Subject: End cutting nippers for jewellers

Hello,

We supply tools to jewellery benches and need one-handed end cutting nippers, with the edges across the tip. Our customers trim soft wire, pins and rivet stems close to the work, hundreds of times a week, and their hands tire. We expect to sell 12,000 a year.

The reference cut is 1.6 mm soft copper wire; allow 700 N across the edges. It should take no more than 110 N of squeeze, measured 25 mm from the ends of the handles. Someone will also squeeze the closed tool with 300 N, and it must not take a set.

We want at least 18 mm of edge, opening at least 5 mm. A stem 12 mm long must fit behind the edges, and no more than 1.5 mm may be left standing on the work. Closed, the edges must meet with no gap over 0.05 mm. We ask for 56 HRC or more at the edges.

Closed, the tool must fit a 165 mm slot in our bench rack and measure no more than 60 mm across the grips. Please keep it under 150 g. It must reopen fully by itself and last 100,000 cuts. It will meet sweat and flux.

A specialist plier works will make it. They can put each piece through hardening only once.

Regards,
Purchasing, bench tools

## Design

**What the hand and the wire ask for**

The cut needs 700 N from 110 N, a force gain of at least 6.4 before friction. The 300 N squeeze on shut edges is the strength case, and the gain multiplies it too. The 12 mm stem sets how far the pivot lies behind the edges, which works against leverage.

**Finding the gain in 165 mm**

| Choice | Option | Result at the brief's limits |
|---|---|---|
| Leverage | One pivot | The hand is 139 mm from the edges. With 12 mm of stem and a 10.7 mm cheek, the pivot is 22.7 mm from them: gain 5.1, 137 N. An 8 mm cheek still needs 118 N. Loses. |
| | Two jaws driven by two hinged handles | Gain 8.2. Chosen. |
| Head joint | Box joint, one jaw through the other | Three layers share the head's thickness, and the jaws need different forgings. Loses. |
| | Lap joint | Two half-thickness cheeks and one forging for both jaws. Chosen. |
| Handles | Solid steel | The grips alone, about 750 mm² in side view × 11.5 mm wide, are 68 g each, leaving 14 g for the head. Loses. |
| | Pressed channel | Light, and open inside for the jaw tails and a spring. Chosen. |

**The four-pivot loop**

The edges lie 25.5 mm ahead of the head pin and the tail rivets 44.5 mm behind it. Each tail rivet is 16.5 mm from the centre rivet that joins the handles; with the tool shut, 13.8 mm of that lies along the tool. The hand acts 65 mm from the centre rivet.

- Gain, shut: 65 × 44.5 / (25.5 × 13.8) = 8.2. It is slightly higher when the edges first touch the wire.
- Opening: each jaw turns 7°, so the edges part by 2 × 25.5 × sin 7° = 6.2 mm.
- Handle swing: 27° each. This is the price of the gain.

The centre rivet moves 4.3 mm toward the head as the tool closes, so the tails are waisted to pass the spring's coil. Opening ends when a heel on each tail meets the front end of its handle's back. Closing ends edge on edge.

**A head for the full squeeze**

At 300 N each tail rivet carries 300 × 65 / 13.8 = 1,410 N, the edges 2,460 N and the head pin their sum, 3,870 N.

- *Head pin.* The lap's shear plane falls at the 6 mm tenon: 3,870 / 28.3 = 137 MPa. Soft 420 yields in shear at about 200 MPa.
- *Tail.* Just above the waist, 1,410 N × 16 mm on a section 7.5 × 5.1 mm gives about 690 MPa in bending. At the step in thickness further up, the peak is estimated at 1,040 MPa with a 4 mm radius; 2 mm would make it about 1,170 MPa.
- *Lap.* Blade and tail rise from a half-thickness cheek, so the inside corner has a 2 mm root radius. The other jaw's cheek is chamfered to clear it.

The jaws are stainless 420 at 50 HRC throughout, with a yield of about 1,400 MPa. Each piece can be hardened only once, and hardening the edge alone would leave the root soft. Edge and root share one hardness here, and I favour a root that doesn't snap. That gives up the 56 HRC asked for. Before release the jaws must change to a stainless with more carbon, hardened once throughout to at least 56 HRC, with only root and tail then tempered back to about 50 HRC. Trials of this added heating step must show that the edges stay hard and the root tough.

The head is 10 mm thick and flares to 21 mm at the edge. At 8.5 mm, a full squeeze would bring one edge of the crotch to about yield in compression. The stress falls as the cheeks thicken, so 10 mm leaves about 1,400 × 8.5 / 10 = 1,190 MPa there, for about 7 g more. The crown stands 1.2 mm above the edge.

**Pivots that stay free after riveting**

Each pin has a shoulder that takes the setting force. The head pin's shoulder seats on the rear jaw and leaves the front jaw 0.02 mm of end play. Each handle rivet's shoulder bears on the inside of a rear wall, where the hole is 0.7 mm smaller, so setting can't clamp the joint. Play on diameter is 0.03 mm at the head and 0.05 mm at the handles.

**A spring between the ears**

The inner ears are 7.7 mm apart. Five coils of 1.1 mm wire stand 7.2 mm high; 1.2 mm wire would need 7.8 mm when wound shut. The rate is about 1.5 N mm per degree. Wound 45° when open and 100° when shut, the spring gives 1.0 N and 2.3 N at the grips. Shut, the stress is 1.1 × 150 / 0.131 = 1,260 MPa. A full squeeze bends the tails and turns each handle an estimated 5° further, which takes the stress to about 1,390 MPa, against a limit of about 1,500 MPa.

**Pieces and how they are made**

| Piece | Material | Process | What it asks of the shape |
|---|---|---|---|
| Front and rear jaw | Stainless 420 | Drop forge, mill, drill, harden, grind lap, bores and bevels | Draft and 1 mm of stock on the forging; cutter radii inside; a wider land until after hardening |
| Head pin | Stainless 420 | Cold head, harden the skin, grind in one plunge | Soft tenon and shoulder |
| Inner and outer handle | C45 sheet, 1.5 mm | Blank, form and emboss, pierce, harden, hone, paint black | One wall thickness; a channel open toward the punch |
| Centre rivet, two tail rivets | 23MnB4, nickel-plated | Cold head, spin over at assembly | No undercut; soft enough to spin |
| Spring | Spring steel wire | Coil, bend, stress relieve, blacken | Clear of the rivet when wound |

At 12,000 a year, one forging die serves 24,000 jaws, and press and heading tools are justified. Nothing is bought except bar, strip and wire.

**Order of assembly**

1. Oil the lap and lay the front jaw on the rear jaw.
2. Insert the head pin from the front and spin its tenon into the rear countersink. Grind both cheeks flush and dress the edges together against a light.
3. Slide the inner handle over the rear jaw's tail and set its rivet.
4. Slide the outer handle over the front jaw's tail, its ears outside the inner ones, and set its rivet.
5. Squeeze the spring's legs together and push it up between the ears.
6. Set the centre rivet through ears and coil. Oil the pivots.

**Check against the brief**

| Target | Verdict |
|---|---|
| 110 N for the reference cut | Met on paper: 700 / 8.2 = 85 N, about 96 N with a tenth for friction and the spring |
| 300 N squeeze without set | To be tested. The blade's root is estimated at 1,060 MPa and the worst edge of the crotch at 1,190 MPa in compression, against a yield of about 1,400 MPa |
| Edge 18 mm, opening 5 mm | Met: 21 mm and 6.2 mm |
| 12 mm stem behind the edges | Met: 13.7 mm at the shallowest, shut |
| 1.5 mm left standing | Met: 1.2 mm |
| Edge gap 0.05 mm | To be tested on each tool; it depends on the hand dressing |
| Edges 56 HRC | **Missed**: 50 HRC. For soft wire only, not steel |
| 165 mm long, 60 mm across | Met when held shut: 148 mm and 54 mm. There is no latch, so the rack slot must hold the grips together. The buyer has yet to say whether it can; if not, a latch must be added |
| 150 g | Met: about 138 g, from volumes |
| Reopens fully | To be tested; the spring still presses when open |
| 100,000 cuts | To be tested, for spring, edges and pivots |
| Sweat and flux | Open. To be tested: stainless head, painted handles, plated rivets. The blackened spring will rust; before release it must change to stainless spring wire, with its stress worked out anew |
| One hardening per piece | Met: no route above hardens a piece twice |
| 12,000 a year | Not shown: the processes above suit it, but the works must work out its capacity, above all for dressing edges by hand |

The model doesn't yet have the changes of steel and heating needed before release: it still has jaws of stainless 420 at 50 HRC throughout and a blackened spring.

Weak spots still open:

- Open, the grips are about 108 mm apart where the hand pulls and 120 mm at their widest, which is a long reach for a small hand. Users must try it before release; opening the jaws less, toward the 5 mm asked for, would shorten it.
- The return spring is light, and dirt in the pivots will slow it. If the tool then stays partly shut, the ears must be set wider for thicker wire and more coils, as thicker wire alone would be overstressed.
- A full squeeze bends the tails until they clear the coil by an estimated 0.25 mm, and bows the spring's legs to about 0.15 mm from the tails' ends. Both gaps must be measured on first samples, and the spring reshaped if it touches.
- A 21 mm head won't enter narrow recesses; the buyer must be asked whether any work lies in one.
- The handle rivets are plain oiled pins and will wear. If they don't last the 100,000 cuts, they need a hardened skin like the head pin's.

design.py (build123d, millimetres) builds the pieces and their assembly, and ends with product, the parts list, where each made piece names the folder of its shop programs. Its other words: bodies: what moves as one, the first standing still; joins: how the copies of a body hold; joints: a tree, each at 0 in the pose drawn; flexible: thin and springy; stops: copies that meet at the end of a range; loops: pins that close a linkage; springs: their two ends; order: each copy with the way it comes from, and how far; show: about six seconds of the product at work; stands: false if it is held, hung or bolted down; set: formed after fitting; yearly: how many are made in a year; spec: the ratings, loads, sizes and flows of such a product.

FILE: design.py
"""Compound-leverage end cutting nippers, upright and fully open."""
from functools import cache
from math import acos, asin, atan, cos, degrees, radians, sin, sqrt, tan

from build123d import *


# Jaws: origin on the head pin, Y toward the edge, drawn as when shut
HEAD_W, HEAD_T = 16.5, 10  # thick enough to keep the crotch clear of yield in a full squeeze
CHEEK_R = 10.7  # both ends of the lap joint
SEAM = 0.15  # between a cheek's end and the other jaw's shoulder
LAP_PLAY = 0.02  # between the cheeks, set by the head pin's shoulder
LAP_ROOT_R, RUN_OUT_X, RUN_OUT_R = 2, -2.2, 5  # blade and tail stand on the cheek with a round root, against cracks
CHAMFER_ARC, CHAMFER_OUT = (20, 81), 0.5  # the chamfer that clears the other jaw's root
EDGE_Y, EDGE_W = 25.5, 21
LAND = 0.1  # the flat on which the edges meet
OUTER_BEVEL, OUTER_ANGLE = 1.6, 40
INNER_BEVEL, INNER_ANGLE = 2.8, 35
CROWN_Y, CROWN_R = 23.5, 7  # the rounded top of the blade
THROAT_R = 12
THROAT_X, CROTCH_X = -0.4, 0.5  # where blade and tail leave the cheek; clear of the other jaw, so that the edges meet first
FLARE_Y, FLARE_R, END_ANGLE = 14, 10.5, 20  # the blade widens toward its edge
STEP_Y, STEP_R, KNEE_X, KNEE_R = -18.5, 4, 1, 12
TAIL_T = 7.5
LEAD_IN = 0.7  # this chamfer guides the tail in between the ears
TAIL_X, TAIL_Y = 9, -44.5  # the tail rivet
WAIST = (6.3, -31)  # clears the spring, also when a full squeeze bends the tails
EYE_R, NECK_Z = 3.4, 8.8  # the tail's end inside the handle
ROOT_R, THROAT_ROOT_R = 2.6, 6  # radii of the inside corners
HEEL_R, HEEL_RAKE = 1, 0.8  # the opening stop
JAW_OPEN = 7  # degrees, each jaw

# Handles: origin on the centre rivet, X along the straight back, Z toward the hand
SHEET, SIDE_PLAY = 1.5, 0.1
LEVER, LEVER_ANGLE = 16.5, 21.5  # centre rivet to tail rivet
BACK_Z, MOUTH_X, MOUTH_Z, MOUTH_R = 13.5, 10, 10.7, 2  # the back ends at the mouth, where the tail goes in
FRONT_W, FRONT_R = TAIL_T + 2 * (SIDE_PLAY + SHEET), 3.2
GRIP_W, GRIP_R = 12.5, 5
WIDEN_X, CURVE_X, CURVE_R, CURVE_ANGLE = 22, 64, 42, 55
EAR_R, EAR_ANGLE = 8.3, 115
RIM = [(8, 0.7), (19, 0.7), (41, 3), (62, 5.3), (77, 4.3), (87, 2), (93, 1.8)]  # the channel's open edge
JOGGLE, JOGGLE_AT, JOGGLE_L = SHEET + SIDE_PLAY, 8.5, 4  # the outer ears' step
RINGS, RING_X, RING_PITCH = 8, 31.5, 6.8
RING_D = 3.2
FLANK_IN, FLANK_SQUASH = 1.3, 0.6  # the side rows lie on the round of the back, and look narrower from above
DASH_L, BAR_L, CROSS_L = 2, 1.2, 3
RIDGE_W, RIDGE_H = 0.6, 0.2  # embossed, with a like dent inside the channel

# Head pin and rivets
PIN_HEAD_D = 10
PIN_HOLE, PIN_PLAY, PIN_HEAD_H, PIN_HEAD_PLAY = 7.5, 0.03, 1.2, 0.08  # in the front jaw
PIN_TENON, SINK_D, SINK_ANGLE = 6, 8, 90  # in the rear jaw
CENTRE_HOLE, TAIL_HOLE, RIVET_PLAY = 5, 4, 0.05
RIVET_STEP = 0.7  # a tenon's hole is so much smaller
DOME_D, DOME_H, DOME_RIM = 7, 1.5, 0.5
SET_LAP, SET_H = 0.9, 1.3  # head spun on the back

# Torsion spring; its coil hangs on the centre rivet
WIRE, COIL_R, COILS, COIL_PITCH = 1.1, 4.7, 5, 1.15
LEG_L, LEG_IN, KINK_R, KINK_ANGLE = 12.5, 11.5, 5, 55
TOE_L, TOE_TURN = 13.9, 13  # the toes lean in to the flat of the backs


def polar(length, angle):
    return Vector(length, 0).rotate(Axis.Z, angle)


# The four-bar loop, open and shut; a handle's angle is taken from the tool's centre line
EYE = Vector(TAIL_X, TAIL_Y)
EYE_OPEN = EYE.rotate(Axis.Z, JAW_OPEN)
HANDLE_EYE = polar(LEVER, LEVER_ANGLE)
HANDLE_OPEN = degrees(asin(EYE_OPEN.X / LEVER)) - LEVER_ANGLE
HANDLE_SHUT = degrees(asin(TAIL_X / LEVER)) - LEVER_ANGLE
SWING = HANDLE_OPEN - HANDLE_SHUT
TIP_X = CURVE_X + sqrt(CURVE_R**2 - (CURVE_R - BACK_Z + RIM[-1][1]) ** 2)
HINGE_Z = (TIP_X - SHEET / 2) * cos(radians(HANDLE_OPEN)) - RIM[-1][1] * sin(radians(HANDLE_OPEN))
TAIL_Z = HINGE_Z - sqrt(LEVER**2 - EYE_OPEN.X**2)
PIN_Z = TAIL_Z - EYE_OPEN.Y
EARS_W = FRONT_W + 2 * JOGGLE
SINK_DEPTH = (SINK_D - PIN_TENON) / 2 / tan(radians(SINK_ANGLE / 2))
LEG_ANGLE = HANDLE_OPEN - LEG_IN
WRAP = 360 * COILS + 180 - 2 * LEG_ANGLE
COIL_H = COIL_PITCH * WRAP / 360
COIL_Z = HINGE_Z - COIL_R + (WIRE + CENTRE_HOLE) / 2

EDGE = Vector(0, EDGE_Y)
LAND_TOP, LAND_FOOT = EDGE + (0, LAND / 2), EDGE - (0, LAND / 2)
CROWN_TOP = LAND_TOP + polar(OUTER_BEVEL, 180 - OUTER_ANGLE)
THROAT_TOP = LAND_FOOT + polar(INNER_BEVEL, 180 + INNER_ANGLE)
LAP_R = CHEEK_R + SEAM
STEP_FOOT = STEP_Y - sqrt(STEP_R**2 - (STEP_R - (HEAD_T - TAIL_T) / 2) ** 2)


def on_tail(x, z):
    """A point of the open handle's side, in the coordinates of the jaw that it carries."""
    return EYE + (Vector(x, z) - HANDLE_EYE).rotate(Axis.Z, HANDLE_OPEN - JAW_OPEN - 90)


def on_eye(point, way):
    """Where a line from the point touches the tail's eye."""
    ray = Vector(point) - EYE
    return EYE + EYE_R * ray.normalized().rotate(Axis.Z, way * degrees(acos(EYE_R / ray.length)))


def jaw_outline():
    side = HEAD_W / 2
    corner = Vector(side, sqrt(CHEEK_R**2 - side**2))
    throat = Vector(THROAT_X, sqrt(CHEEK_R**2 - THROAT_X**2))
    crotch = Vector(CROTCH_X, -sqrt(CHEEK_R**2 - CROTCH_X**2))
    heel, root = on_tail(MOUTH_X, BACK_Z), on_tail(MOUTH_X - HEEL_RAKE, NECK_Z)
    with BuildSketch() as outline:
        with BuildLine():
            Polyline(THROAT_TOP, LAND_FOOT, LAND_TOP, CROWN_TOP)
            RadiusArc(CROWN_TOP, (-side, CROWN_Y), -CROWN_R)
            Line((-side, CROWN_Y), -corner)
            RadiusArc(-corner, crotch, -CHEEK_R)
            Polyline(crotch, (KNEE_X, STEP_Y), WAIST, on_eye(WAIST, 1))
            ThreePointArc(on_eye(WAIST, 1), EYE - (0, EYE_R), on_eye(root, -1))
            # The heel meets the end of the handle's back: the opening stop
            Polyline(on_eye(root, -1), root, heel, (side, STEP_Y), corner)
            RadiusArc(corner, throat, -CHEEK_R)
            RadiusArc(throat, THROAT_TOP, THROAT_R)
        make_face()
        fillet([outline.vertices().sort_by_distance(p)[0] for p in (root, crotch)], ROOT_R)
        fillet(outline.vertices().sort_by_distance(throat)[0], THROAT_ROOT_R)
        fillet(outline.vertices().sort_by_distance(heel)[0], HEEL_R)
        fillet([outline.vertices().sort_by_distance(p)[0] for p in ((side, STEP_Y), WAIST)], KNEE_R)
    return outline.sketch


def lead_in():
    """A line beside that part of the tail's outline which passes between the handles' walls: inner edge, eye and heel."""
    outline = jaw_outline().wire()
    ends = [outline.closest_points(p)[0] for p in (on_tail(MOUTH_X, BACK_Z - SHEET), (WAIST[0], WAIST[1] + EYE_R))]
    return outline.trim(*sorted(outline.param_at_point(p) for p in ends)).offset_2d(CHAMFER_OUT, side=Side.RIGHT, closed=False)


@cache
def jaw():
    """Either jaw, before it is bored for the head pin."""
    with BuildPart() as part:
        extrude(jaw_outline(), EDGE_W / 2, both=True)
        # Thickness: stepped tail, flat joint, flaring blade
        with BuildSketch(Plane.YZ):
            with BuildLine():
                end, top = TAIL_Y - 2 * EYE_R, HEAD_T / 2 + FLARE_R
                Polyline((end, 0), (end, TAIL_T / 2), (STEP_FOOT, TAIL_T / 2))
                RadiusArc((STEP_FOOT, TAIL_T / 2), (STEP_Y, HEAD_T / 2), -STEP_R)
                Line((STEP_Y, HEAD_T / 2), (FLARE_Y, HEAD_T / 2))
                RadiusArc((FLARE_Y, HEAD_T / 2), (FLARE_Y + FLARE_R, top), -FLARE_R)
                Polyline((FLARE_Y + FLARE_R, top), (2 * EDGE_Y, top), (2 * EDGE_Y, 0))
                mirror(about=Plane.XZ)
            make_face()
        extrude(amount=HEAD_W, both=True, mode=Mode.INTERSECT)
        # The blade is widest at its edge
        for up in (1, -1):
            end_face = Plane((0, 0, up * EDGE_W / 2), z_dir=(-sin(radians(END_ANGLE)), 0, up * cos(radians(END_ANGLE))))
            split(bisect_by=end_face, keep=Keep.BOTTOM)
        # Lap for the other jaw's cheek; its root runs out into throat and crotch
        with BuildSketch(Plane.XZ) as lap:
            with Locations((0, LAP_PLAY / 2)):
                Rectangle(LAP_R, HEAD_T, align=(Align.MIN, Align.MAX))
            fillet(lap.vertices().sort_by_distance((CHEEK_R, 0))[0], LAP_ROOT_R)
        revolve(mode=Mode.SUBTRACT)
        with BuildPart(mode=Mode.SUBTRACT) as run_out:
            with BuildSketch(Plane.XY.offset(LAP_PLAY / 2)), PolarLocations(0, 2), Locations((RUN_OUT_X, 0)):
                RectangleRounded(HEAD_W, CHEEK_R + RUN_OUT_R, RUN_OUT_R, align=Align.MIN)
            extrude(amount=-HEAD_T)
            fillet(run_out.edges().group_by(Axis.Z)[-1], LAP_ROOT_R)
        # Chamfer on both ends of the cheek
        with BuildSketch(Plane.XY.offset(-SEAM)), PolarLocations(0, 2):
            SlotArc(Edge.make_circle(CHEEK_R + CHAMFER_OUT, Plane.XY, *CHAMFER_ARC), 2 * (CHAMFER_OUT + LAP_ROOT_R + SEAM))
        extrude(amount=LAP_ROOT_R + 2 * SEAM, taper=45, mode=Mode.SUBTRACT)
        # Lead-in on both sides of the tail
        with BuildSketch(Plane.XY.offset(-TAIL_T / 2)):
            SlotArc(lead_in(), 2 * (CHAMFER_OUT + LEAD_IN))
        mirror(extrude(amount=LEAD_IN + SEAM, taper=45, mode=Mode.SUBTRACT), Plane.XY, mode=Mode.SUBTRACT)
        with Locations(EYE):
            Hole(TAIL_HOLE / 2)
    return part.part


def make_front_jaw():
    with BuildPart() as part:
        add(jaw())
        with Locations((0, 0, HEAD_T / 2)):
            CounterBoreHole(PIN_HOLE / 2, PIN_HEAD_D / 2, PIN_HEAD_H)
    return part.part


def make_rear_jaw():
    with BuildPart() as part:
        add(jaw())
        with Locations((0, 0, HEAD_T / 2)):
            CounterSinkHole(PIN_TENON / 2, SINK_D / 2, counter_sink_angle=SINK_ANGLE)
    return part.part


def width_at(x):
    """Outside width of a handle."""
    return FRONT_W + (GRIP_W - FRONT_W) * min(max((x - WIDEN_X) / (CURVE_X - WIDEN_X), 0), 1)


def channel_section(x, width, radius, inset):
    with BuildSketch(Plane.YZ.offset(x)) as section:
        with Locations((0, BACK_Z - inset)):
            Rectangle(width - 2 * inset, 2 * BACK_Z - inset, align=(Align.CENTER, Align.MAX))
        fillet(section.vertices().group_by(Axis.Y)[-1], radius - inset)
    return section.sketch.face()


def channel(inset, stepped=False):
    """All that lies within a handle's outer face, moved in by inset, before the rim is trimmed."""
    front, grip = channel_section(WIDEN_X, FRONT_W, FRONT_R, inset), channel_section(CURVE_X, GRIP_W, GRIP_R, inset)
    with BuildPart() as body:
        extrude(front, WIDEN_X + 2 * EAR_R, dir=(-1, 0, 0))
        loft([front, grip], ruled=True)
        revolve(grip, Axis((CURVE_X, 0, BACK_Z - CURVE_R), (0, 1, 0)), CURVE_ANGLE)
        if stepped:
            # The joggle lies square to the line between the rivets
            turn = 2 * atan(JOGGLE / JOGGLE_L)
            radius, half = JOGGLE_L / 2 / sin(turn), FRONT_W / 2 - inset
            convex = radius + SHEET / 2 - inset
            knee = (JOGGLE_AT + convex * sin(turn), half + JOGGLE - convex * (1 - cos(turn)))
            with BuildSketch(Plane.XY.rotated((0, -LEVER_ANGLE, 0))):
                with BuildLine():
                    Polyline((-3 * EAR_R, 0), (-3 * EAR_R, half + JOGGLE), (JOGGLE_AT, half + JOGGLE))
                    TangentArc((JOGGLE_AT, half + JOGGLE), knee, tangent=(1, 0))
                    TangentArc((JOGGLE_AT + JOGGLE_L, half), knee, tangent=(-1, 0))
                    Line((JOGGLE_AT + JOGGLE_L, half), (JOGGLE_AT + JOGGLE_L, 0))
                    mirror(about=Plane.XZ)
                make_face()
            ears = extrude(amount=3 * BACK_Z, both=True, mode=Mode.PRIVATE)
            with BuildPart():
                extrude(channel_section(WIDEN_X, EARS_W + SHEET, FRONT_R, inset), WIDEN_X + 2 * EAR_R, dir=(-1, 0, 0))
                add(ears, mode=Mode.INTERSECT)
    return body.part


@cache
def grip_pattern(inset):
    """Three rows of rings, with dashes between them and a cross in each cell, raised on the outer face or on one that lies inset within it."""
    narrow = 1 - 2 * inset / GRIP_W
    with BuildPart() as pattern:
        with BuildSketch():
            for i in range(2 * RINGS - 1):
                x = RING_X + i * RING_PITCH / 2
                flank = narrow * (width_at(x) / 2 - FLANK_IN)
                for y, across in ((0, narrow), (flank, narrow * FLANK_SQUASH), (-flank, narrow * FLANK_SQUASH)):
                    with Locations((x, y)):
                        if i % 2:
                            Rectangle(DASH_L, across * RIDGE_W)
                        else:
                            Ellipse(RING_D / 2, across * RING_D / 2)
                            Ellipse(RING_D / 2 - RIDGE_W, across * (RING_D / 2 - RIDGE_W), mode=Mode.SUBTRACT)
                with Locations(*[(x, side * (flank + narrow * RIDGE_W) / 2) for side in (1, -1)]):
                    if i % 2:
                        for way in (1, -1):
                            Rectangle(CROSS_L, narrow * RIDGE_W, rotation=way * degrees(atan(narrow)))
                    else:
                        Rectangle(RIDGE_W, narrow * BAR_L)
        extrude(amount=2 * BACK_Z)
        add(channel(inset - RIDGE_H), mode=Mode.INTERSECT)
    return pattern.part


def handle_outline():
    with BuildSketch() as outline:
        with BuildLine():
            brow = polar(EAR_R, EAR_ANGLE)
            TangentArc(brow, (MOUTH_X, MOUTH_Z), tangent=polar(1, EAR_ANGLE - 90))
            Polyline((MOUTH_X, MOUTH_Z), (MOUTH_X, 2 * BACK_Z), (RIM[-1][0], 2 * BACK_Z), RIM[-1])
            Spline(RIM)
            Polyline(RIM[0], (0, 0), brow)
        make_face()
        Circle(EAR_R)
        fillet([outline.vertices().sort_by_distance(p)[0] for p in (RIM[0], RIM[-1])], SHEET)
        fillet(outline.vertices().sort_by_distance((MOUTH_X, MOUTH_Z))[0], MOUTH_R)
    return outline.sketch


def handle_holes(stepped):
    """X, Z, width across, and the hole in the wall at -Y and at +Y; a rivet's tenon lies in the rear wall."""
    eye = (HANDLE_EYE.X, HANDLE_EYE.Y, FRONT_W)
    if stepped:
        return [(0, 0, EARS_W, CENTRE_HOLE, CENTRE_HOLE - RIVET_STEP), (*eye, TAIL_HOLE, TAIL_HOLE - RIVET_STEP)]
    return [(0, 0, FRONT_W, CENTRE_HOLE, CENTRE_HOLE), (*eye, TAIL_HOLE - RIVET_STEP, TAIL_HOLE)]


def handle(stepped):
    with BuildPart() as part:
        add(channel(0, stepped))
        add(grip_pattern(0))
        add(channel(SHEET, stepped), mode=Mode.SUBTRACT)
        add(grip_pattern(SHEET), mode=Mode.SUBTRACT)
        extrude(Plane.XZ * handle_outline(), GRIP_W, both=True, mode=Mode.INTERSECT)
        for x, z, width, *holes in handle_holes(stepped):
            for way, d in zip((1, -1), holes):
                with BuildSketch(Plane.XZ), Locations((x, z)):
                    Circle(d / 2)
                extrude(amount=way * width, mode=Mode.SUBTRACT)
    return part.part


def make_inner_handle():
    return handle(stepped=False)


def make_outer_handle():
    return handle(stepped=True)


def make_head_pin():
    """Flush at both ends. Its shoulder seats on the rear jaw and takes the riveting force, so that the front jaw turns freely under the head."""
    head, journal, tenon = (PIN_HEAD_D - PIN_HEAD_PLAY) / 2, (PIN_HOLE - PIN_PLAY) / 2, PIN_TENON / 2
    top, shoulder = HEAD_T / 2, -LAP_PLAY / 2
    with BuildPart() as pin:
        with BuildSketch(Plane.XZ):
            with BuildLine():
                Polyline((0, top), (head, top), (head, top - PIN_HEAD_H), (journal, top - PIN_HEAD_H), (journal, shoulder),
                         (tenon, shoulder), (tenon, SINK_DEPTH - top), (SINK_D / 2, -top), (0, -top), close=True)
            make_face()
        revolve()
    return pin.part


def rivet(hole, grip):
    """As set, with the tenon filling its hole. The shoulder bears on the rear wall, so that setting does not pinch the joint."""
    shank, tenon = (hole - RIVET_PLAY) / 2, (hole - RIVET_STEP) / 2
    rim = (tenon + SET_LAP, -grip - DOME_RIM)
    with BuildPart() as part:
        with BuildSketch(Plane.XZ):
            with BuildLine():
                TangentArc((0, DOME_H), (DOME_D / 2, DOME_RIM), tangent=(1, 0))
                Polyline((DOME_D / 2, DOME_RIM), (DOME_D / 2, 0), (shank, 0), (shank, SHEET - grip),
                         (tenon, SHEET - grip), (tenon, -grip), (tenon + SET_LAP, -grip), rim)
                TangentArc((0, -grip - SET_H), rim, tangent=(1, 0))
                Line((0, -grip - SET_H), (0, DOME_H))
            make_face()
        revolve()
    return part.part


def make_centre_rivet():
    return rivet(CENTRE_HOLE, EARS_W)


def make_tail_rivet():
    return rivet(TAIL_HOLE, FRONT_W)


def spring_leg():
    """The right leg, from the coil outward: it passes under the tail's eye and rises to the handle's back."""
    with BuildLine() as leg:
        shank = PolarLine(polar(COIL_R, LEG_ANGLE), LEG_L, LEG_ANGLE - 90)
        kink = JernArc(shank @ 1, shank % 1, KINK_R, KINK_ANGLE)
        PolarLine(kink @ 1, TOE_L, LEG_ANGLE + KINK_ANGLE - 90)
    return Pos(0, 0, -COIL_H / 2) * leg.wire().rotate(Axis(shank @ 0, shank % 0), TOE_TURN)


def make_spring():
    path = spring_leg()
    coil = Helix(COIL_PITCH, COIL_H, COIL_R, (0, 0, -COIL_H / 2)).rotate(Axis.Z, LEG_ANGLE)
    with BuildPart() as spring:
        with BuildSketch(Plane(coil @ 0, x_dir=(0, 0, 1), z_dir=polar(1, LEG_ANGLE + 90))) as wire:
            Circle(WIRE / 2)
        leg = sweep(path=path)
        sweep(wire.sketch, coil, is_frenet=True)
        add(leg.rotate(Axis.Y, 180))
    return spring.part


if __name__ == "__main__":
    tail_rivet = make_tail_rivet()
    upright, turned = Rot(90, 0, 0), Rot(0, 0, 180)
    assembly = Compound(children=[
        Pos(0, 0, PIN_Z) * turned * upright * Rot(0, 0, JAW_OPEN) * make_rear_jaw(),  # Rear jaw-1
        Pos(0, 0, PIN_Z) * upright * Rot(0, 0, JAW_OPEN) * make_front_jaw(),  # Front jaw-1
        Pos(0, 0, PIN_Z) * upright * make_head_pin(),  # Head pin-1
        Pos(0, 0, HINGE_Z) * turned * Rot(0, 90 - HANDLE_OPEN, 0) * make_inner_handle(),  # Inner handle-1
        Pos(0, 0, HINGE_Z) * Rot(0, 90 - HANDLE_OPEN, 0) * make_outer_handle(),  # Outer handle-1
        Pos(0, -EARS_W / 2, HINGE_Z) * upright * make_centre_rivet(),  # Centre rivet-1
        *[Pos(side * EYE_OPEN.X, -FRONT_W / 2, TAIL_Z) * upright * tail_rivet for side in (-1, 1)],  # Tail rivet
        Pos(0, 0, COIL_Z) * upright * make_spring(),  # Spring-1
    ])

CUT_FORCE, HAND_FORCE = 700, 300  # N: 1.6 mm soft copper wire, and a hand's full squeeze
FRONT, BACK = [0, -1, 0], [0, 1, 0]
ALONG = polar(1, HANDLE_OPEN)
TOE = spring_leg() @ 1
product = {
    "name": "Compound-leverage end cutting nippers",
    "yearly": 12000,
    "pieces": {
        "Rear jaw": {"folder": "rear_jaw", "material": "stainless steel 420", "finish": "stainless steel"},
        "Front jaw": {"folder": "front_jaw", "material": "stainless steel 420", "finish": "stainless steel"},
        "Head pin": {"folder": "head_pin", "material": "stainless steel 420", "finish": "stainless steel", "set": True},
        "Inner handle": {"folder": "inner_handle", "material": "steel C45", "finish": "black paint"},
        "Outer handle": {"folder": "outer_handle", "material": "steel C45", "finish": "black paint"},
        "Centre rivet": {"folder": "centre_rivet", "material": "bolt steel 23MnB4", "finish": "nickel", "set": True},
        "Tail rivet": {"folder": "tail_rivet", "material": "bolt steel 23MnB4", "finish": "nickel", "set": True},
        "Spring": {"folder": "spring", "material": "spring steel", "finish": "blackened steel", "flexible": True},
    },
    "bodies": {
        "rear jaw": ["Rear jaw-1", "Head pin-1"],
        "front jaw": ["Front jaw-1"],
        "inner handle": ["Inner handle-1", "Tail rivet-1", "Spring-1"],  # only one leg of the spring goes with this handle
        "outer handle": ["Outer handle-1", "Tail rivet-2", "Centre rivet-1"],
    },
    "joins": [
        ["Head pin-1", "Rear jaw-1", "stake"],
        ["Tail rivet-1", "Inner handle-1", "stake"],
        ["Tail rivet-2", "Outer handle-1", "stake"],
        ["Centre rivet-1", "Outer handle-1", "stake"],
    ],
    "joints": [
        {"name": "jaws", "type": "hinge", "on": "rear jaw", "moves": "front jaw", "at": [0, 0, PIN_Z], "axis": BACK, "range": [0, 2 * JAW_OPEN]},
        {"name": "tail", "type": "hinge", "on": "rear jaw", "moves": "inner handle", "at": [-EYE_OPEN.X, 0, TAIL_Z], "axis": FRONT, "range": [0, SWING - JAW_OPEN]},
        {"name": "squeeze", "type": "hinge", "on": "inner handle", "moves": "outer handle", "at": [0, 0, HINGE_Z], "axis": BACK, "range": [0, 2 * SWING]},
    ],
    "loops": [{"between": ["front jaw", "outer handle"], "at": [EYE_OPEN.X, 0, TAIL_Z], "axis": BACK}],
    "stops": [
        # The heels are drawn short of the handles by their play, which the spring takes up
        {"joint": "squeeze", "at": 0, "between": ["Inner handle-1", "Rear jaw-1"]},
        {"joint": "squeeze", "at": 0, "between": ["Outer handle-1", "Front jaw-1"]},
        {"joint": "squeeze", "at": 2 * SWING, "between": ["Rear jaw-1", "Front jaw-1"]},
    ],
    "springs": [{"copy": "Spring-1",
                 "from": ["inner handle", [-TOE.X, TOE.Z, COIL_Z + TOE.Y]],
                 "to": ["outer handle", [TOE.X, -TOE.Z, COIL_Z + TOE.Y]]}],

    "order": [
        {"put": ["Rear jaw-1"]},
        {"put": ["Front jaw-1"], "from": FRONT, "travel": 25},
        # The lap is oiled; once the pin is set, both cheeks are ground flush and both edges dressed together against a light
        {"put": ["Head pin-1"], "from": FRONT, "travel": 20},
        {"put": ["Inner handle-1"], "from": [-ALONG.Y, 0, -ALONG.X], "travel": 40},
        {"put": ["Tail rivet-1"], "from": FRONT, "travel": 20},
        {"put": ["Outer handle-1"], "from": [ALONG.Y, 0, -ALONG.X], "travel": 40},
        {"put": ["Tail rivet-2"], "from": FRONT, "travel": 20},
        {"put": ["Spring-1"], "from": [0, 0, -1], "travel": 30},  # its legs are squeezed together as it goes in
        {"put": ["Centre rivet-1"], "from": FRONT, "travel": 20},  # then all pivots are oiled
    ],
    "show": [
        {"move": {"squeeze": 2 * SWING}, "seconds": 1.8},
        {"move": {"squeeze": 0}, "seconds": 1.2},
        {"move": {"squeeze": 2 * SWING}, "seconds": 1.8},
        {"move": {"squeeze": 0}, "seconds": 1.2},
    ],
    "stands": False,
    "spec": {
        "work": [{"drive": "squeeze", "by": "hand", "out": "jaws", "travel": 2 * JAW_OPEN, "newtons": CUT_FORCE * EDGE_Y}],
        "loads": [{"joint": "squeeze", "newtons": HAND_FORCE}],
    },
}
